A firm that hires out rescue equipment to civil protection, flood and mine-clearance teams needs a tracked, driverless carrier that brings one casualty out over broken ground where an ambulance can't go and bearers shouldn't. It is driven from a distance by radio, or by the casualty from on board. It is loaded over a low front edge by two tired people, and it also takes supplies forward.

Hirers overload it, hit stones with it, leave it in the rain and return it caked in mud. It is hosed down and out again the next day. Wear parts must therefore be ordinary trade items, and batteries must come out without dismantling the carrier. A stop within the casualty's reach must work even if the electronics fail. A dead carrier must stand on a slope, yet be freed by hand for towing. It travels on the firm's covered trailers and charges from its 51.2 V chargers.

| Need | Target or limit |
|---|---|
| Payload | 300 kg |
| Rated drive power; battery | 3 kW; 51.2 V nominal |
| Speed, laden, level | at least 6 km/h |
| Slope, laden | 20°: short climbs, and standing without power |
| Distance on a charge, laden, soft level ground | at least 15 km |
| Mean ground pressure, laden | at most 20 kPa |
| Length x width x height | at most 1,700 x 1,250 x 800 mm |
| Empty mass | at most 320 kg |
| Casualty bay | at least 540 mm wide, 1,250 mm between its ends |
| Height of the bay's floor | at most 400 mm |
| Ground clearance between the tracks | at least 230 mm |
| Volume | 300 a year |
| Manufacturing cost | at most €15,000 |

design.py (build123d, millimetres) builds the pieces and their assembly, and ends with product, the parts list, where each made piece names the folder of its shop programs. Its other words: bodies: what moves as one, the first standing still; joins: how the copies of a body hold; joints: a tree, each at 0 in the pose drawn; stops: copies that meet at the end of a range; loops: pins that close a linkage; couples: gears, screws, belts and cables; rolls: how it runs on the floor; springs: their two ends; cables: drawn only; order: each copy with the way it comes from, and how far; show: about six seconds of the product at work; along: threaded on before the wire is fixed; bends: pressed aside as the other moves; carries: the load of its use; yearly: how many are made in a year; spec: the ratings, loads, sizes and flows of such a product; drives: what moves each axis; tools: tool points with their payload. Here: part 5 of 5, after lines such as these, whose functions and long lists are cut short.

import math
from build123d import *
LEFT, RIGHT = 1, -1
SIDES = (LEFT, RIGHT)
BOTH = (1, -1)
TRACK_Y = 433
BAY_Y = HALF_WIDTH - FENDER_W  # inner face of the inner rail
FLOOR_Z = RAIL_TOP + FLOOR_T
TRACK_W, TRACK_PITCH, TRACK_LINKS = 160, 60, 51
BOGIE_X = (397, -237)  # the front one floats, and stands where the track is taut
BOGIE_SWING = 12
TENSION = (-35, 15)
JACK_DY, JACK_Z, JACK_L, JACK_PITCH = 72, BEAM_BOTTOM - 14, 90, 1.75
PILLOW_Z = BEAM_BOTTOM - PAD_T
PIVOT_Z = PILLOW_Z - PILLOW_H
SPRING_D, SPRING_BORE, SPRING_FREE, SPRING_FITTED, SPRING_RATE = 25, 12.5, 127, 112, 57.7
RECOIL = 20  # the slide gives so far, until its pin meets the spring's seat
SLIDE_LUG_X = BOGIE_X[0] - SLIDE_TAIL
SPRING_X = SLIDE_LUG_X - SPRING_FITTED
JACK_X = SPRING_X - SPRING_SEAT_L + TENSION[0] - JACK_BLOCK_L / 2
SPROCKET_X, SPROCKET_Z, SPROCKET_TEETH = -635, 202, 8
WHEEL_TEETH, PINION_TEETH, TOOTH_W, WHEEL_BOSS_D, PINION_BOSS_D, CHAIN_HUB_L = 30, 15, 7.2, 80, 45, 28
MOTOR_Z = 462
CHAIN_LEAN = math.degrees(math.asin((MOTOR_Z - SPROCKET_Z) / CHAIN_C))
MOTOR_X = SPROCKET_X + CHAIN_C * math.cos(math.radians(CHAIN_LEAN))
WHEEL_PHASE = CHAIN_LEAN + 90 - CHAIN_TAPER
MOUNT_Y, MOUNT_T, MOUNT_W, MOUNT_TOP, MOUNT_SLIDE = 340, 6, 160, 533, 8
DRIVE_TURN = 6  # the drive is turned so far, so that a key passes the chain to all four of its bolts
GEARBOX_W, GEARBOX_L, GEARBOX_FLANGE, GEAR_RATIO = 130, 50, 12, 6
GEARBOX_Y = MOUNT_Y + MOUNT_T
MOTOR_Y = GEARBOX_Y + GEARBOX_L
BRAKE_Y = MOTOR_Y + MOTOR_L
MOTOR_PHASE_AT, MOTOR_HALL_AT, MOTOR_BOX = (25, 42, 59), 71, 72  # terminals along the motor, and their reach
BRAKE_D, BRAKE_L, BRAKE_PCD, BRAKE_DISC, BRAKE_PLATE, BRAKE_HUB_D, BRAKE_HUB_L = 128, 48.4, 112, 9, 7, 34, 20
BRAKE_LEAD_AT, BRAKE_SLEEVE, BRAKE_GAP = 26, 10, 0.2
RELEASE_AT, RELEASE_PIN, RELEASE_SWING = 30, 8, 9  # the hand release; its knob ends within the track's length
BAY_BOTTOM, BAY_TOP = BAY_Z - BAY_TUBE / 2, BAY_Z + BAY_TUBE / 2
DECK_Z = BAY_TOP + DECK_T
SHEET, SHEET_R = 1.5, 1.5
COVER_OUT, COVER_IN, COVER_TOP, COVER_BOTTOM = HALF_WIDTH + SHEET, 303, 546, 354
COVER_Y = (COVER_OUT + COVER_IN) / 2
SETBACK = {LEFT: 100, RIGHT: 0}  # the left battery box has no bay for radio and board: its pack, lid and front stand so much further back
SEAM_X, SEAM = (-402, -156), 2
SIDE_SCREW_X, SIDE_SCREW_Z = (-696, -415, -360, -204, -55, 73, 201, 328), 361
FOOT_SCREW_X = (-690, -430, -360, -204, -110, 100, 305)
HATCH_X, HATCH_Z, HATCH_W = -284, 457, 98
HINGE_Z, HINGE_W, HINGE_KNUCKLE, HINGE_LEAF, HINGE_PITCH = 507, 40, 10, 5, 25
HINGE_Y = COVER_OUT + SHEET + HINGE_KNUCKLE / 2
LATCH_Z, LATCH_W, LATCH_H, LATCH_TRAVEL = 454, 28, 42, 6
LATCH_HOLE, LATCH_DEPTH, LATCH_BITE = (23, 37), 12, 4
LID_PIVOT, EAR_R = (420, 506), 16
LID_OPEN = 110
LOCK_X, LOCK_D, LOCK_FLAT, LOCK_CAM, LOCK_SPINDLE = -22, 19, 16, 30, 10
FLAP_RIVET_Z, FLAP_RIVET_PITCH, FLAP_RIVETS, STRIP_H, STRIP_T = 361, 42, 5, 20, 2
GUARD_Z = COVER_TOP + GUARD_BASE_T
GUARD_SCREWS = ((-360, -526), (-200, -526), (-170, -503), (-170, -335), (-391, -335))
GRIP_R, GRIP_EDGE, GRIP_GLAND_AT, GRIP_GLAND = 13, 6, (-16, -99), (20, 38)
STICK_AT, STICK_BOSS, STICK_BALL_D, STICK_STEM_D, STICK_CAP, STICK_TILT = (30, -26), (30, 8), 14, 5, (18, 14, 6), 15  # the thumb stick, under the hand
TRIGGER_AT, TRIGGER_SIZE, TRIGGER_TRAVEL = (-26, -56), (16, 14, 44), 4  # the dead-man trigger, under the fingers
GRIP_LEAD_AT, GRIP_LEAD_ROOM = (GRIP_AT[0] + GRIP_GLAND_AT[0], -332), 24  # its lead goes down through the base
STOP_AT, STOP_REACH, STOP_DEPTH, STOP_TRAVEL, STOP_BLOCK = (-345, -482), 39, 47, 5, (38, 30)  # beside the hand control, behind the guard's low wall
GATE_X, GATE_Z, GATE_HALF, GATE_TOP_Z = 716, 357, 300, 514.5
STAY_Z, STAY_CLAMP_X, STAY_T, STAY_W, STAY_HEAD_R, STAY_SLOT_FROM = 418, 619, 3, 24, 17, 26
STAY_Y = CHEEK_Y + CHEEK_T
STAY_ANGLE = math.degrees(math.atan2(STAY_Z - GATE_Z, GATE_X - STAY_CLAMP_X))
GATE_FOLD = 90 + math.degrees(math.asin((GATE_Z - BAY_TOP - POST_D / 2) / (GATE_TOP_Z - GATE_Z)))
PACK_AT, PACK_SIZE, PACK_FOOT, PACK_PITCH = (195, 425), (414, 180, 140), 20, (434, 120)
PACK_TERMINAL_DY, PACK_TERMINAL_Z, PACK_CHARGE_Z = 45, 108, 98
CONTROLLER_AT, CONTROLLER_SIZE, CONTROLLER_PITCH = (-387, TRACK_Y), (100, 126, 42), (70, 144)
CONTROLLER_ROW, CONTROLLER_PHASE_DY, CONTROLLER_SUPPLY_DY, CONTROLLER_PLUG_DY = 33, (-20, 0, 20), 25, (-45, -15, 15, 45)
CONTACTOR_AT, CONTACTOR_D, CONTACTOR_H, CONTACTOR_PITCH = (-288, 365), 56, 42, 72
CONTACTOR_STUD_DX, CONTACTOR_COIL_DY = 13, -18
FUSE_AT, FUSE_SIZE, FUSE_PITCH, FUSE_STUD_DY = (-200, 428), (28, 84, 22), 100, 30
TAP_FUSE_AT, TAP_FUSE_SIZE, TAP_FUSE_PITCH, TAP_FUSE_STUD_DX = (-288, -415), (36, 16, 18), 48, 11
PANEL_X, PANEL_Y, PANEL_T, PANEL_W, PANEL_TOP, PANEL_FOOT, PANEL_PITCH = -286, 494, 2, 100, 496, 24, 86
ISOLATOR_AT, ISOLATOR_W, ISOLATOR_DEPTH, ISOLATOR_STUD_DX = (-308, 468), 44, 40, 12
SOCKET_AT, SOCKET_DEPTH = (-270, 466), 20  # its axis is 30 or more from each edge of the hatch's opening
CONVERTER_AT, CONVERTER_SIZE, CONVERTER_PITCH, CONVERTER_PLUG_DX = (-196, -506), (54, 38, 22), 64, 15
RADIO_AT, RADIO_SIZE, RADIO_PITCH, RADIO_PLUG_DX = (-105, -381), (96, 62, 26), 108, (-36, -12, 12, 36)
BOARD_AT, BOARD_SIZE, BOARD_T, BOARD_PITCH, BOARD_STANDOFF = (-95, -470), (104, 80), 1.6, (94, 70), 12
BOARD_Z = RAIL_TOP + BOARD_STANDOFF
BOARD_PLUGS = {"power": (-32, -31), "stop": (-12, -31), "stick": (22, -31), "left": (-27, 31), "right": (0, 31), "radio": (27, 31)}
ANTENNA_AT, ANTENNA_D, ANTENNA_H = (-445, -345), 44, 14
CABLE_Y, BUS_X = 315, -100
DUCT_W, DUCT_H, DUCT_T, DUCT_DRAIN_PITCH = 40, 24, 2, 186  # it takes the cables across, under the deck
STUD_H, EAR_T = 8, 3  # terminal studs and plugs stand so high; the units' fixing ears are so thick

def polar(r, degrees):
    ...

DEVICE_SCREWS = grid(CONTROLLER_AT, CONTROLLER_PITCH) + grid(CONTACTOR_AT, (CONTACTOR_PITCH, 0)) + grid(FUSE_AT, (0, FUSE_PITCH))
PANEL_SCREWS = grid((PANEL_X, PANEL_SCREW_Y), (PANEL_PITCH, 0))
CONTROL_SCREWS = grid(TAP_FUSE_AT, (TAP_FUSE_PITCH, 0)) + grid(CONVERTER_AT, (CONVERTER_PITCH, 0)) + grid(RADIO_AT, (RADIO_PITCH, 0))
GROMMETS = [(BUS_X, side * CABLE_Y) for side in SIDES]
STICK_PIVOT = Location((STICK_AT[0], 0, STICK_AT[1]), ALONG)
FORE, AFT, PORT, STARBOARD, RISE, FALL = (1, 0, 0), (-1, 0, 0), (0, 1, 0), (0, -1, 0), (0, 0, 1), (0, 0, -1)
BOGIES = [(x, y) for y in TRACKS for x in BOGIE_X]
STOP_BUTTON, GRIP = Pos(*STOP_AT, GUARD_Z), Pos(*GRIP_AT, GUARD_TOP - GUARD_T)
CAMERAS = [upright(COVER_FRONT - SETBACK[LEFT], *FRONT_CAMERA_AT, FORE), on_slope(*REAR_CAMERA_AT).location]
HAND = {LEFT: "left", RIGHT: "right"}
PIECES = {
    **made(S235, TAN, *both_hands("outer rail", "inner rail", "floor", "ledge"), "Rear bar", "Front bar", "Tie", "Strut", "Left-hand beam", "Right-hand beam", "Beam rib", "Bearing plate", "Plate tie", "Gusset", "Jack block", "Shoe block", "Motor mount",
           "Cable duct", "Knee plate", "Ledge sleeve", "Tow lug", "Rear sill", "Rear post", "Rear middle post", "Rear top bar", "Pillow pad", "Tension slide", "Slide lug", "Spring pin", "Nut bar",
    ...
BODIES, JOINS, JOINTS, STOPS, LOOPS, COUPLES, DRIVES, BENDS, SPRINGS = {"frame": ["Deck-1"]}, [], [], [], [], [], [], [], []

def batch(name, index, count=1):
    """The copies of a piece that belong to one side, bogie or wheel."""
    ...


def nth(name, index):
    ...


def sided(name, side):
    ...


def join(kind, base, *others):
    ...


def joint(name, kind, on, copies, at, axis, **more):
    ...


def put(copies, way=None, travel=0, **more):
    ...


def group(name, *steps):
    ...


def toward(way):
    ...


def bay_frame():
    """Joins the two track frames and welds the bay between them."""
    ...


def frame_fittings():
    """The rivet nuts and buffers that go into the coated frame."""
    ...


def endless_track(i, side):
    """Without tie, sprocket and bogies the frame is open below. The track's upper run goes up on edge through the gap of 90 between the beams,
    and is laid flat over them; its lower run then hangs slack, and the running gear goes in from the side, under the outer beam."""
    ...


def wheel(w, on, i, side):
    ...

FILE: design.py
def bogie(b, i, side):
    """One bogie with its wheels and pillow blocks. The front one rides on the sprung tensioner; the rear one's buffers keep the carrier from rearing."""
    x, y = BOGIES[b]
    front = x == BOGIE_X[0]
    name, carrier = f"{HAND[side]} {'front' if front else 'rear'} bogie", f"{HAND[side]} tensioner" if front else "frame"
    pivot, skid, arms, noses = nth("Bogie pivot", b), nth("Bogie skid", b), batch("Bogie arm", b, 2), batch("Bogie stop", i, 6)
    stops, shelves = (noses[:4], []) if front else ([stop for pair in zip(noses[4:], batch("Buffer bracket", i, 2)) for stop in pair], batch("Buffer shelf", i, 2))
    housings, outer, inner, washers, bolts = (batch(piece, b, 2) for piece in ("Pillow block housing", "Pillow block outer ring", "Pillow block inner ring", "Pivot washer", "Pivot bolt"))
    bars, holding, plates = batch("Nut bar", b, 2), batch("Pillow bolt", b, 4), batch("Tension slide" if front else "Pillow pad", i, 2)
    beams = [nth(f"{HAND[way].capitalize()}-hand beam", i) for way in BOTH]
    steps, before, on_slides, in_slots, after = [put(pivot)], [], [], [], []
    if front:
        lugs, jacks = batch("Slide lug", i, 2), [f"{HAND[side]} {'outer' if way == side else 'inner'} jack" for way in BOTH]
        liners, pins, springs, seats = (batch(piece, i, 2) for piece in ("Slide liner", "Spring pin", "Recoil spring", "Spring seat"))
        bushes, turn = batch("Slide bush", i, 4), 360 / JACK_PITCH
        # The greased slides float between the springs and the track's pull. The slots' rear ends lie past the recoil, and are reached only with the jacks backed off.
        joint(carrier, "slide", "frame", housings + outer + bars + holding + plates + lugs + liners + bushes + pins + springs, (x, y, PILLOW_Z), FORE,
              range=list(TENSION), after={jack: turn * (TENSION[0] + RECOIL) for jack in jacks}, holds_by="load")
        STOPS.extend({"joint": carrier, "at": end, "between": [bushes[0], beams[0]]} for end in TENSION)
        for k, way in enumerate(BOTH):
            screw, nut, line = nth("Jack screw", 2 * i + k), nth("Jack nut", 2 * i + k), (y + way * JACK_DY, JACK_Z)
            joint(jacks[k], "screw", "frame", [screw, seats[k]], (JACK_X, *line), FORE, pitch=JACK_PITCH, range=[turn * end for end in TENSION], after={carrier: TENSION[1]})
            SPRINGS.append({"copy": springs[k], "from": [jacks[k], [SPRING_X, *line]], "to": [carrier, [SLIDE_LUG_X, *line]]})
            join("weld", plates[k], lugs[k])
            join("weld", lugs[k], pins[k])
            before.append(group(f"slide {2 * i + k + 1}", put(plates[k]), put(lugs[k], FALL, 10), put(pins[k], AFT, 20)))
            on_slides += [put(liners[k], RISE, 10), put(springs[k], AFT, SPRING_FITTED), put(seats[k], AFT, 20)]
            in_slots.append(put(bushes[2 * k:2 * k + 2], path=[[0, 0, 20], [-60, 0, 0], [0, 60 * way, 0]]))
            after += [put(nut, AFT, 20), put(screw, AFT, JACK_L + 5)]
        plates = [f"@slide {2 * i + k + 1}" for k in range(2)]
    joint(name, "hinge", carrier, [pivot, skid, *arms, *stops, *shelves, *inner, *washers, *bolts], (x, y, PIVOT_Z), PORT, range=[-BOGIE_SWING, BOGIE_SWING], holds_by="load")
    STOPS.extend({"joint": name, "at": -end * BOGIE_SWING, "between": [stop, beams[0]]} for stop, end in zip(stops, BOTH))
    join("weld", pivot, *arms)
    join("weld", skid, *arms)
    for k, way in enumerate(BOTH):
        join("weld", arms[k], *stops[2 * k:2 * k + 2])
        steps += [put(arms[k], toward(way), 80), put(stops[2 * k:2 * k + 2], toward(way), 40)]
    for shelf, bracket, buffer in zip(shelves, stops[1::2], batch("Bogie buffer", i, 2)):
        join("weld", bracket, shelf)
        BENDS.append([buffer, shelf])
        steps.append(put(shelf, AFT, 20))
    steps.append(put(skid, FALL, 100))
    for w, way in zip((2 * b, 2 * b + 1), (FORE, AFT)):
        before.append(wheel(w, name, i, side))
        steps += [put(f"@wheel {w + 1}", way, 150), *[put(copy, toward(end), 30) for piece in ("Axle washer", "Axle bolt") for copy, end in zip(batch(piece, w, 2), BOTH)]]
    for k, way in enumerate(BOTH):
        steps += [put([housings[k], outer[k], inner[k]], toward(way), 50), put(washers[k], toward(way), 10), put(bolts[k], toward(way), 30), put(plates[k], RISE, 10)]
    return [*before, group(name, *steps, *on_slides), put(f"@{name}", path=[[0, 0, -170], [0, 250 * side, 0]]), *in_slots,
            *[put(bar, path=[[-110, 0, 0], [0, 60 * way, 0]]) if front else put(bar, toward(way), 60) for bar, way in zip(bars, BOTH)], put(holding, FALL, 45), *after]


def track_drive(i, side):
    """Sprocket, chain, gearbox, motor and brake of one side."""
    hand, out, inward = HAND[side], toward(side), toward(-side)
    sprocket, shaft, hub_key, chain_wheel, pinion, wiper, yoke = (nth(piece, i) for piece in ("Sprocket", "Sprocket shaft", "Hub key", "Chain wheel", "Chain pinion", "Case wiper", "Brake yoke"))
    wheel_keys, spacers, housings, outer, inner = (batch(piece, i, 2) for piece in ("Chain wheel key", "Shaft spacer", "Flange unit housing", "Flange unit outer ring", "Flange unit inner ring"))
    washers, bolts = batch("End washer", i, 3), batch("End bolt", i, 3)
    gearbox, motor, brake = ([nth(f"{whole} {part}", i) for part in parts] for whole, parts in (("Gearbox", ("case", "output", "sun")), ("Motor", ("case", "stator", "rotor")), ("Brake", ("body", "plate", "rotor", "seal", "yoke"))))
    joint(f"{hand} track", "hinge", "frame", [sprocket, shaft, hub_key, *wheel_keys, chain_wheel, *spacers, *inner, *washers[:2], *bolts[:2]], (SPROCKET_X, side * TRACK_Y, SPROCKET_Z), PORT)
    joint(f"{hand} gearbox", "hinge", "frame", [gearbox[1], pinion, washers[2], bolts[2]], (MOTOR_X, side * GEARBOX_Y, MOTOR_Z), PORT)
    joint(f"{hand} rotor", "hinge", "frame", [gearbox[2], motor[2], brake[2]], (MOTOR_X, side * MOTOR_Y, MOTOR_Z), PORT)
    pins_way = polar(side, 90 + DRIVE_TURN)
    joint(f"{hand} brake release", "hinge", "frame", [yoke, nth("Brake handle", i)], (MOTOR_X, side * (BRAKE_Y + RELEASE_AT), MOTOR_Z), (pins_way.X, 0, pins_way.Y), range=[0, RELEASE_SWING], holds_by=[yoke, brake[0]])
    COUPLES.append({"follows": f"{hand} gearbox", "drive": f"{hand} track", "ratio": WHEEL_TEETH / PINION_TEETH, "between": [pinion, chain_wheel], "belt": nth("Chain", i)})
    COUPLES.append({"follows": f"{hand} rotor", "drive": f"{hand} gearbox", "ratio": GEAR_RATIO, "between": [gearbox[2], gearbox[1]], "unit": True})
    DRIVES.append({"joint": f"{hand} track", "by": motor[1:], "rated": 54, "peak": 164, "speed": 1500, "brake": True})
    join("weld", sided("chain case", side), nth("Case band", i))
    join("glue", sided("case back", side), wiper)
    keyway, drop = polar(1, WHEEL_PHASE), polar(-43, CHAIN_LEAN)
    steps = [put(sprocket, path=[[0, 0, -170], [0, 250 * side, 0]]),
             group(f"{hand} shaft", put(shaft), put(hub_key, (keyway.X, 0, keyway.Y), 10)), put(f"@{hand} shaft", out, 240)]
    for k, way in enumerate(BOTH):
        steps += [put(spacers[k], toward(way), 100), put([housings[k], outer[k], inner[k]], toward(way), 80), put(batch("Flange unit bolt", 2 * i + k, 4), path=[[0, 100 * way, 0], [0, 0, -300]])]
    return [*steps, put(washers[0], out, 10), put(bolts[0], out, 20),
            put(sided("case back", side), path=[[0, 0, -29], [0, -60 * side, 0], [0, 0, -300]]), put(batch("Back screw", i, 2), FALL, 20), put(wiper, inward, 25),
            *[put(key, inward, 30) for key in wheel_keys], put(chain_wheel, inward, 40), put(washers[1], inward, 10), put(bolts[1], inward, 20),
            group(f"{hand} drive", put(gearbox), put(motor, out, 40), put(batch("Motor screw", i, 4), out, 30), put(brake, out, 30), put(batch("Brake screw", i, 3), out, 70)),
            put(f"@{hand} drive", out, 60), put(batch("Gearbox bolt", i, 4), inward, 30), put(pinion, inward, 40), put(washers[2], inward, 10), put(bolts[2], inward, 20), put(nth("Chain", i), in_place="threaded"),
            group(f"{hand} chain case", put(sided("chain case", side)), put(nth("Case band", i), out, 10)), put(f"@{hand} chain case", path=[[drop.X, 0, drop.Y], [0, -40 * side, 0], [0, 0, -300]]),
            put(batch("Case screw", i, 2), FALL, 20)]


def guide_shoe(i, side):
    """It goes on after the bogies, as sprocket and track need its room on their way in."""
    name, plate, runners = f"{HAND[side]} guide shoe", nth("Shoe plate", i), batch("Shoe runner", i, 2)
    join("weld", plate, *runners)
    return [group(name, put(plate), put(runners, AFT, 20)), put(f"@{name}", AFT, 60), put(batch("Shoe screw", i, 2), AFT, 30)]


def electrics(i, side):
    hand, out, inward = HAND[side], toward(side), toward(-side)
    body, knob, nut = (nth(f"Isolator switch {part}", i) for part in ("body", "knob", "nut"))
    joint(f"{hand} isolator", "hinge", "frame", [knob], (ISOLATOR_AT[0], side * PANEL_Y, ISOLATOR_AT[1]), out, range=[0, 90], holds_by=[knob, body])
    return [group(f"{hand} switch panel", put(sided("switch panel", side)), put(body, inward, 20), put(nut, out, 20), put(knob, out, 20), put(nth("Charge socket", i), out, 30), put(nth("Charge socket nut", i), inward, 30)),
            put([nth(piece, i) for piece in ("Motor controller", "Contactor", "Fuse")], RISE, 20), put(f"@{hand} switch panel", RISE, 20), put(batch("Unit screw", i, len(DEVICE_SCREWS + PANEL_SCREWS)), RISE, 15)]


def controls():
    """Converter, radio, and the board under its cover, in the right housing."""
    seals = batch("Signal grommet", 0, 4) + batch("Bus grommet", 0, 2)
    join("glue", sided("floor", RIGHT), "Board gasket-1")
    join("snap", "Board cover-1", *seals)
    return [put(["Converter fuse-1", "Converter-1", "Radio unit-1", "Board gasket-1", "Control board-1"], RISE, 20), put(batch("Control screw", 0, len(CONTROL_SCREWS)) + batch("Board post", 0, 4), RISE, 15),
            group("board cover", put("Board cover-1"), put(seals, RISE, 10)), put("@board cover", RISE, 40), put(batch("Board screw", 0, 4), RISE, 15)]


def hand_control():
    join("weld", "Guard base-1", "Guard wall-1", "Guard hood-1")
    join("weld", "Guard wall-1", "Guard hood-1")
    join("snap", "Guard base-1", "Guard grommet-1")
    joint("joystick", "ball", "frame", ["Joystick lever-1"], (GRIP * STICK_PIVOT).position, FORE, range=[-STICK_TILT, STICK_TILT],
          holds_by=["Joystick lever-1", "Joystick grip-1"])
    joint("trigger", "slide", "frame", ["Joystick trigger-1"], GRIP.position + (TRIGGER_AT[0], 0, TRIGGER_AT[1]), FORE, range=[0, TRIGGER_TRAVEL], holds_by=["Joystick trigger-1", "Joystick grip-1"])
    joint("stop button", "slide", "frame", ["Stop button head-1"], (*STOP_AT, GUARD_Z), FALL, range=[0, STOP_TRAVEL], holds_by=["Stop button head-1", "Stop button body-1"])
    return [group("hand control", put("Guard base-1"), put("Guard hood-1", RISE, 10), put("Guard wall-1", AFT, 20), put("Guard grommet-1", RISE, 10),
                  put(["Joystick grip-1", "Joystick lever-1", "Joystick trigger-1"], path=[[0, -70, 0], [0, 0, 130]]), put(batch("Joystick screw", 0, 2), RISE, 20),
                  put(["Stop button body-1", "Stop button head-1"], RISE, 80), put("Stop button nut-1", FALL, 20), put("Stop button contacts-1", FALL, 20)),
            put("@hand control", RISE, 60), put(batch("Guard screw", 0, len(GUARD_SCREWS)), RISE, 15)]


def housing(i, side):
    """The three covers of one side, with hatch, camera, brake handle, battery, lid and mud flap."""
    hand, out, inward, y = HAND[side], toward(side), toward(-side), side * COVER_Y
    motor_shell, end, middle, box, plate = (sided(piece, side) for piece in ("motor cover", "end plate", "middle cover", "battery box", "front plate"))
    door, fixed, moving, latch, slide, gutter, lid_copy, gasket = (nth(piece, i) for piece in ("Hatch", "Hinge fixed leaf", "Hinge moving leaf", "Latch body", "Latch slide", "Gutter", "Lid", "Lid gasket"))
    barrel, wing, nut, cam = (nth(f"Lock {part}", i) for part in ("barrel", "wing", "nut", "cam"))
    rivets, nuts, bushes, screws = batch("Hinge rivet", i, 4), batch("Lid nut", i, 2), batch("Lid bush", i, 2), batch("Lid screw", i, 2)
    sills = {"Sill gutter-1": AFT} if side == LEFT else {"Lid sill-1": RISE, "Gutter-3": AFT}
    camera_nuts, view, handle = batch("Camera nut", i, 2), Plane(CAMERAS[i]).z_dir, polar(-1, DRIVE_TURN)
    joint(f"{hand} hatch", "hinge", "frame", [door, moving, latch, *rivets[1::2]], (HATCH_X, side * HINGE_Y, HINGE_Z), (side, 0, 0), range=[0, 180], after={f"{hand} latch": LATCH_TRAVEL}, holds_by=[moving, fixed])
    joint(f"{hand} latch", "slide", f"{hand} hatch", [slide], (HATCH_X, side * COVER_OUT, LATCH_Z), RISE, range=[0, LATCH_TRAVEL], holds_by=[slide, latch])
    joint(f"{hand} lid", "hinge", "frame", [lid_copy, gasket, barrel, nut], (LID_PIVOT[0] - SETBACK[side], y, LID_PIVOT[1]), PORT, range=[0, LID_OPEN], after={f"{hand} lock": 90}, holds_by="hand")
    joint(f"{hand} lock", "hinge", f"{hand} lid", [wing, cam], (LOCK_X - SETBACK[side], y, COVER_TOP), RISE, range=[0, 90], holds_by=[wing, barrel])
    join("weld", motor_shell, end, gutter)
    join("weld", box, plate, *sills)
    join("press", plate if side == LEFT else end, *camera_nuts)
    join("press", box, *nuts)
    join("snap", door, latch)
    join("snap", motor_shell, nth("Cover plug", i))
    join("glue", lid_copy, gasket)
    rear, centre = [put(motor_shell), put(end, AFT, 60), put(gutter, FORE, 30), put(nth("Cover plug", i), inward, 10)], [put(middle)]
    front = [put(box), put(nuts[0], inward, 10), put(nuts[1], out, 10), *[put(sill, way, 30) for sill, way in sills.items()], put(plate, FORE, 30)]
    (front if side == LEFT else rear).extend([put(camera_nuts, -view, 10), put(nth("Camera", i), view, 20), put(batch("Camera screw", i, 2), view, 15)])
    if side == RIGHT:
        guard_nuts = batch("Guard nut", 0, len(GUARD_SCREWS))
        join("press", middle, *guard_nuts)
        join("snap", middle, "Outlet plug-1")
        rear += [put("Antenna-1", RISE, 20), put("Antenna nut-1", FALL, 220)]
        centre += [put(guard_nuts, FALL, 10), put("Outlet plug-1", inward, 10)]
        front += [put("Name plate-1", FORE, 10), put(batch("Name rivet", 0, 4), FORE, 10)]
    swing = {"at": [HATCH_X, side * (COVER_OUT + SHEET), LATCH_Z - LATCH_H / 2], "axis": [-side, 0, 0], "angle": 50}
    return [group(f"{hand} motor cover", *rear),
            group(f"{hand} hatch", put(door), put([latch, slide], (0, side, 1), 40, turn=swing), put([fixed, moving], out, 10), put(rivets[1::2], out, 15)),
            group(f"{hand} middle cover", *centre, put(f"@{hand} hatch", path=[[0, 0, LATCH_BITE + 0.5], [0, 30 * side, 0]]), put(rivets[::2], out, 15)),
            group(f"{hand} battery box", *front),
            *[put(f"@{hand} {cover}", RISE, 220) for cover in ("motor cover", "battery box", "middle cover")], put(nth("Brake handle", i), (handle.X, 0, handle.Y), 110),
            put(batch("Side screw", i, len(SIDE_SCREW_X)), out, 15), put(batch("Foot screw", i, len(FOOT_SCREW_X)), RISE, 15),
            put(nth("Battery pack", i), RISE, 180), put(batch("Pack screw", i, 4), RISE, 180),
            group(f"{hand} lid", put(lid_copy), put(gasket, FALL, 70), put([barrel, wing], RISE, 20), put(nut, FALL, 20), put(cam, FALL, 10)),
            put(f"@{hand} lid", path=[[15, 0, 0], [0, 0, 80]]), *[put(copy, way, 15) for pair in (bushes, screws) for copy, way in zip(pair, (out, inward))],
            put(nth("Mud flap", i), FORE, 10), put(nth("Flap strip", i), FORE, 10), put(batch("Flap rivet", i, FLAP_RIVETS), FORE, 20)]


def front_rail():
    """It is folded by hand, and stays where it is put: the springs give each stay about 120 N of friction."""
    posts, sleeves, tubes, ties, pegs, pins, cheeks, stays, bushes, screws, discs, nuts, washers, springs, clamps = (batch(piece, 0, 2) for piece in (
        "Rail post", "Post sleeve", "Rail bottom tube", "Rail tie", "Rail peg", "Rail pin", "Rail cheek", "Rail stay", "Stay bush", "Stay screw", "Stay washer", "Stay nut", "Clamp washer", "Clamp spring", "Clamp bolt"))
    middle, top = "Rail middle post-1", "Rail top tube-1"
    joint("front rail", "hinge", "frame", [middle, top, *posts, *sleeves, *tubes, *ties, *pegs, *pins, *batch("Rail rod", 0, 4), *bushes, *screws, *discs, *nuts], (GATE_X, 0, GATE_Z), STARBOARD, range=[0, GATE_FOLD], holds_by=[washers[0], stays[0]])
    STOPS.extend({"joint": "front rail", "at": at, "between": [posts[0], sided("ledge", LEFT)]} for at in (0, GATE_FOLD))
    join("weld", top, middle, *posts)
    steps, last = [put(middle)], []
    for i, side in enumerate(SIDES):
        out, rods, name = toward(side), batch("Rail rod", i, 2), f"{HAND[side]} stay"
        joint(name, "hinge", "front rail", [stays[i]], (GATE_X, side * STAY_Y, STAY_Z), STARBOARD, range=[-GATE_FOLD - STAY_ANGLE - 2, 0])
        slot = polar(1, STAY_ANGLE)
        LOOPS.append({"between": [name, "frame"], "type": "slot", "at": [STAY_CLAMP_X, side * STAY_Y, GATE_Z], "axis": list(PORT), "along": [slot.X, 0, slot.Y]})
        for post in (middle, posts[i]):
            join("weld", post, tubes[i], *rods)
        join("weld", posts[i], pins[i], sleeves[i])
        join("weld", ties[i], *rods)
        join("weld", rods[1], pegs[i])
        steps += [put([tubes[i], *rods], out, 10), put([ties[i], pegs[i]], FORE, 20), put(posts[i], out, 10), put([pins[i], sleeves[i]], out, 70)]
        last += [put(cheeks[i], out, 20), put(bushes[i], out, 10), put(stays[i], out, 10), put(screws[i], out, 85), put(discs[i], toward(-side), 20), put(nuts[i], toward(-side), 20),
                 put(washers[i], out, 10), put(springs[i], out, 10), put(clamps[i], out, 25)]
    return [group("front rail", *steps, put(top, RISE, 20), *last), put("@front rail", RISE, 80),
            *[put(batch(piece, i, 2), toward(-side), 55) for i, side in enumerate(SIDES) for piece in ("Cheek washer", "Cheek bolt")]]


ORDER = bay_frame() + frame_fittings()
ORDER += [put("Deck-1", RISE, 250), put(batch("Deck screw", 0, 2), RISE, 15), put(batch("Deck grommet", 0, len(GROMMETS)), RISE, 10)]
join("snap", "Deck-1", *batch("Deck grommet", 0, len(GROMMETS)))
for i, side in enumerate(SIDES):
    ORDER += [*endless_track(i, side), *track_drive(i, side), *bogie(2 * i + 1, i, side), *bogie(2 * i, i, side), *guide_shoe(i, side)]
for i, side in enumerate(SIDES):
    ORDER += electrics(i, side)
ORDER += controls()
for i, side in enumerate(SIDES):
    ORDER += housing(i, side)
ORDER += hand_control() + front_rail()


def cable(d, colour, side, *corners):
    """A cable along these corners, which are mirrored for the right side, with bends of four diameters' radius where there is room."""
    points = [Vector(x, side * y, z) for x, y, z in corners]
    legs = [b - a for a, b in zip(points, points[1:])]
    through = [(points[0], legs[0])]
    for k, (corner, before, after) in enumerate(zip(points[1:], legs, legs[1:])):
        room = min(before.length * (0.95 if k == 0 else 0.48), after.length * (0.95 if k == len(legs) - 2 else 0.48))
        setback = min(4 * d * math.tan(math.radians(before.get_angle(after)) / 2), room)
        through += [(corner - before.normalized() * setback, before), (corner + after.normalized() * setback, after)]
    through.append((points[-1], legs[-1]))
    return {"d": d, "finish": f"{colour} rubber", "through": [["frame", [round(v, 2) for v in at], [round(v, 4) for v in way.normalized()]] for at, way in through]}


def over(terminal, z):
    return (*terminal[:2], z)


def arch(start, z, end):
    """From one upright terminal to another."""
    return start, over(start, z), over(end, z), end


def on_top(at, height, dx=0, dy=0):
    return at[0] + dx, at[1] + dy, FLOOR_Z + height + STUD_H


def through_duct(x):
    """Down through the left grommet, across in the duct, and up to the right grommet."""
    return [(x, side * CABLE_Y, BAY_BOTTOM - DUCT_H + DUCT_T + BUS_D / 2 + 0.5) for side in SIDES]


FUSE_IN, FUSE_OUT = (on_top(FUSE_AT, FUSE_SIZE[2], dy=end * FUSE_STUD_DY) for end in BOTH)
ISOLATOR_IN, ISOLATOR_OUT = ((ISOLATOR_AT[0] + end * ISOLATOR_STUD_DX, PANEL_Y - PANEL_T - ISOLATOR_DEPTH - STUD_H, ISOLATOR_AT[1]) for end in BOTH)
CONTACTOR_OUT, CONTACTOR_IN = (on_top(CONTACTOR_AT, CONTACTOR_H, dx=end * CONTACTOR_STUD_DX) for end in BOTH)
CONTROLLER_MINUS, CONTROLLER_PLUS = (on_top(CONTROLLER_AT, CONTROLLER_SIZE[2], CONTROLLER_ROW, end * CONTROLLER_SUPPLY_DY) for end in BOTH)
COIL_PLUG, BUS_PLUG, HALL_PLUG, BRAKE_PLUG = (on_top(CONTROLLER_AT, CONTROLLER_SIZE[2], dy=dy) for dy in CONTROLLER_PLUG_DY)
TAP_IN, TAP_OUT = (on_top(TAP_FUSE_AT, TAP_FUSE_SIZE[2], end * TAP_FUSE_STUD_DX) for end in (-1, 1))
CONVERTER_IN, CONVERTER_OUT = (on_top(CONVERTER_AT, CONVERTER_SIZE[2], end * CONVERTER_PLUG_DX) for end in (-1, 1))
AERIAL_PLUG, REAR_VIDEO_PLUG, FRONT_VIDEO_PLUG, LINK_PLUG = (on_top(RADIO_AT, RADIO_SIZE[2], dx) for dx in RADIO_PLUG_DX)
PLUG = {name: (BOARD_AT[0] + x, BOARD_AT[1] + y, BOARD_Z + BOARD_T) for name, (x, y) in BOARD_PLUGS.items()}
MOTOR_LEADS, BRAKE_LEAD = (Vector(MOTOR_X, MOTOR_Z) + polar(reach + STUD_H, DRIVE_TURN) for reach in (MOTOR_BOX, BRAKE_D / 2))
FRONT_LEAD, REAR_LEAD = ((place * Pos(0, 0, -STUD_H)).position for place in CAMERAS)
GRIP_LEAD = GRIP.position + (GRIP_GLAND_AT[0], GRIP_GLAND[1] / 2, GRIP_GLAND_AT[1])
STOP_LEAD = (STOP_AT[0] + STOP_BLOCK[0] / 2, STOP_AT[1], GUARD_Z - STOP_DEPTH + 10)
LOW_LANE, BOARD_LANE, SIGNAL_LANE, CROSS_LANE, BUS_LANE, HIGH_LANE, ROOF_LANE = 428, 436, 442, 452, 485, 515, 525  # heights at which cables cross the housings
LEFT_BUS_X, VIDEO_X = BUS_X - 2.5, BUS_X + 3.5  # side by side in the deck's grommets
POWER_D, PHASE_D, CHARGE_D, BUS_D, SIGNAL_D, WIRE_D = 9, 7, 7, 6, 4, 3  # 16 mm2, 10 mm2, 2 x 2.5 mm2, 8 x 0.5 mm2, 2 x 0.5 or 4 x 0.34 mm2, 1.5 mm2

# Supply rails and what hangs on them; each side has its own 51.2 V rail.
# 51.2 V, 111 A peak, 16 mm2: pack plus, 125 A fuse, isolator switch, contactor, 120 A motor controller, and back to pack minus.
#   The charging socket goes to the pack's own fused charge port, 20 A.
# Motor, 37 A rated and 111 A peak, 10 mm2: three phases from its controller, which ramps starts and stops to 0.25 g.
#   Hall sensors and thermistor: 5 V, one cable to that controller.
# 24 V, 5 A: from the converter, which is fed behind the right isolator through a 5 A fuse, to the control board.
#   Stop button: two contacts in series, between the board's 24 V and both coil switches. A 26 V suppressor across each coil lets it drop in 50 ms.
#   Each bus cable takes CAN, 24 V, and the switched brake (1.25 A) and contactor (0.2 A) lines from the board to a controller,
#   whose brake and coil plugs pass them on. Stop button, watchdog or a lost link open both contactors and drop both brakes.
#   Without power the brakes' handles free the tracks for towing; a handle's switch, in the brake's cable, bars its controller from driving.
#   Radio unit, 0.5 A: 24 V and a serial line from the board. It feeds both cameras, 12 V, through their cables, and takes the antenna's coax.
# 3.3 V, 0.1 A: from the board's regulator, for the processor, the CAN driver, and the joystick's four Hall channels and its trigger.
#   The stick counts only while the trigger, pressed with the stick centred, is held, and each axis's two channels add up to 3.3 V; the link can lock it out.
CABLES = []
for side in SIDES:
    pack_rear = PACK_AT[0] - SETBACK[side] - PACK_SIZE[0] / 2 - STUD_H
    pack_plus, pack_minus = ((pack_rear, PACK_AT[1] + end * PACK_TERMINAL_DY, FLOOR_Z + PACK_TERMINAL_Z) for end in BOTH)
    pack_charge = (pack_rear, PACK_AT[1], FLOOR_Z + PACK_CHARGE_Z)
    CABLES += [
        cable(POWER_D, "red", side, pack_plus, over(FUSE_IN, pack_plus[2]), FUSE_IN),
        cable(POWER_D, "red", side, FUSE_OUT, over(FUSE_OUT, ISOLATOR_AT[1]), (ISOLATOR_IN[0], FUSE_OUT[1], ISOLATOR_AT[1]), ISOLATOR_IN),
        cable(POWER_D, "red", side, ISOLATOR_OUT, over(CONTACTOR_IN, ISOLATOR_AT[1]), CONTACTOR_IN),
        cable(POWER_D, "red", side, *arch(CONTACTOR_OUT, HIGH_LANE - 15, CONTROLLER_PLUS)),
        cable(POWER_D, "black", side, CONTROLLER_MINUS, over(CONTROLLER_MINUS, HIGH_LANE), (pack_rear - 180, CONTROLLER_MINUS[1], HIGH_LANE), (pack_rear - 40, *pack_minus[1:]), pack_minus),
        cable(CHARGE_D, "orange", side, (SOCKET_AT[0], PANEL_Y - SOCKET_DEPTH, SOCKET_AT[1]), (SOCKET_AT[0], PACK_AT[1], SOCKET_AT[1]), (FUSE_AT[0], *pack_charge[1:]), pack_charge),
        *[cable(PHASE_D, colour, side, (MOTOR_LEADS.X, MOTOR_Y + at, MOTOR_LEADS.Y), over(stud, MOTOR_LEADS.Y), stud) for colour, at, stud in
          zip(("yellow", "green", "blue"), MOTOR_PHASE_AT, [on_top(CONTROLLER_AT, CONTROLLER_SIZE[2], -CONTROLLER_ROW, dy) for dy in CONTROLLER_PHASE_DY])],
        cable(SIGNAL_D, "grey", side, (MOTOR_LEADS.X, MOTOR_Y + MOTOR_HALL_AT, MOTOR_LEADS.Y), (HALL_PLUG[0] - 30, MOTOR_Y + MOTOR_HALL_AT, MOTOR_LEADS.Y), over(HALL_PLUG, MOTOR_LEADS.Y), HALL_PLUG),
        cable(SIGNAL_D, "black", side, (BRAKE_LEAD.X, BRAKE_Y + BRAKE_LEAD_AT, BRAKE_LEAD.Y), over(BRAKE_PLUG, BRAKE_LEAD.Y), BRAKE_PLUG),
        cable(SIGNAL_D, "black", side, *arch(COIL_PLUG, MOTOR_Z, on_top(CONTACTOR_AT, CONTACTOR_H, dy=CONTACTOR_COIL_DY))),
    ]
LEFT_BUS, RIGHT_BUS = ([(x, side * y, z) for x, y, z in (BUS_PLUG, over(BUS_PLUG, BUS_LANE), (BUS_PLUG[0], CABLE_Y, BUS_LANE))] for side in SIDES)
CABLES += [
    cable(BUS_D, "grey", 1, *LEFT_BUS, (LEFT_BUS_X, CABLE_Y, BUS_LANE), *through_duct(LEFT_BUS_X), (LEFT_BUS_X, -CABLE_Y, CROSS_LANE), over(PLUG["left"], CROSS_LANE), PLUG["left"]),
    cable(BUS_D, "grey", 1, *RIGHT_BUS, (FUSE_AT[0] + 25, -CABLE_Y, BUS_LANE), (FUSE_AT[0] + 25, PLUG["right"][1], MOTOR_Z), over(PLUG["right"], MOTOR_Z), PLUG["right"]),
    cable(WIRE_D, "red", 1, (CONTACTOR_IN[0], -CONTACTOR_IN[1] - 6, LOW_LANE), (CONTACTOR_IN[0], -CONTACTOR_IN[1] - 20, LOW_LANE), over(TAP_IN, LOW_LANE), TAP_IN),
    cable(WIRE_D, "red", 1, TAP_OUT, over(TAP_OUT, LOW_LANE), (PANEL_X + PANEL_W / 2 + 10, TAP_OUT[1], LOW_LANE), over(CONVERTER_IN, LOW_LANE), CONVERTER_IN),
    cable(WIRE_D, "black", 1, (CONTROLLER_MINUS[0] + 6, -CONTROLLER_MINUS[1], LOW_LANE), (CONTROLLER_MINUS[0] + 30, TAP_OUT[1] - 15, LOW_LANE), (PANEL_X + PANEL_W / 2 + 2, TAP_OUT[1] - 15, LOW_LANE),
          over(CONVERTER_IN, LOW_LANE), CONVERTER_IN),
    cable(SIGNAL_D, "black", 1, *arch(CONVERTER_OUT, BOARD_LANE, PLUG["power"])),
    cable(SIGNAL_D, "yellow", 1, STOP_LEAD, over(PLUG["stop"], STOP_LEAD[2]), PLUG["stop"]),
    cable(SIGNAL_D, "black", 1, GRIP_LEAD, over(GRIP_LEAD_AT, GRIP_LEAD.Z), over(GRIP_LEAD_AT, HIGH_LANE - 5), (CONVERTER_AT[0], BOARD_AT[1], MOTOR_Z), over(PLUG["stick"], MOTOR_Z), PLUG["stick"]),
    cable(SIGNAL_D, "black", 1, *arch(PLUG["radio"], SIGNAL_LANE, LINK_PLUG)),
    cable(WIRE_D, "black", 1, (*ANTENNA_AT, COVER_TOP - 12), (ANTENNA_AT[0], -BAY_Y, SIGNAL_LANE), (FUSE_AT[0], -BAY_Y, SIGNAL_LANE), over(AERIAL_PLUG, SIGNAL_LANE), AERIAL_PLUG),
    cable(SIGNAL_D, "black", 1, FRONT_LEAD, FRONT_LEAD + Vector(AFT) * 16, (FRONT_LEAD.X - 16, CABLE_Y, FRONT_LEAD.Z), (VIDEO_X, CABLE_Y, FRONT_LEAD.Z), *through_duct(VIDEO_X),
          (VIDEO_X, -CABLE_Y, SIGNAL_LANE), over(FRONT_VIDEO_PLUG, SIGNAL_LANE), FRONT_VIDEO_PLUG),
    cable(SIGNAL_D, "black", 1, REAR_LEAD, REAR_LEAD + Vector(FORE) * 20, (MOTOR_X - MOUNT_W / 2, -CABLE_Y, ROOF_LANE), (SEAM_X[1], -CABLE_Y, ROOF_LANE), over(REAR_VIDEO_PLUG, BUS_LANE), REAR_VIDEO_PLUG),
]

product = {
    "name": "Tracked casualty evacuation carrier",
    "yearly": 300,
    "pieces": PIECES,
    "bodies": BODIES,
    "joins": JOINS,
    "joints": JOINTS,
    "stops": STOPS,
    "loops": LOOPS,
    "couples": COUPLES,
    "drives": DRIVES,
    "bends": BENDS,
    "springs": SPRINGS,
    "tools": [{"on": "Deck-1", "at": [0, 0, DECK_Z], "payload_kg": 300}],
    "carries": [{"on": ["Deck-1"], "newtons": 2950}],
    "rolls": {"along": list(FORE), "wheels": []},
    "cables": CABLES,
    "order": ORDER,
    "show": [
        {"move": {"trigger": TRIGGER_TRAVEL}, "seconds": 0.2},
        {"move": {"left track": 540, "right track": 540, "roll": 1.5 * SPROCKET_TEETH * TRACK_PITCH, "joystick.tilt": STICK_TILT}, "seconds": 2},
        {"move": {"left track": 180, "right track": 900, "joystick.tilt": 0}, "seconds": 1.2},
        {"move": {"trigger": 0, "left lock": 90, "right lock": 90, "front rail": 90}, "seconds": 0.8},
        {"move": {"left lid": 100, "right lid": 100}, "seconds": 0.8},
        {"move": {"left lid": 0, "right lid": 0, "front rail": 0}, "seconds": 0.8},
        {"move": {"left track": -360, "right track": 360, "roll": 0, "left lock": 0, "right lock": 0}, "seconds": 1.4},
    ],
    "spec": {"grams": 285000, "volts": 51.2, "watts": 3000},
}
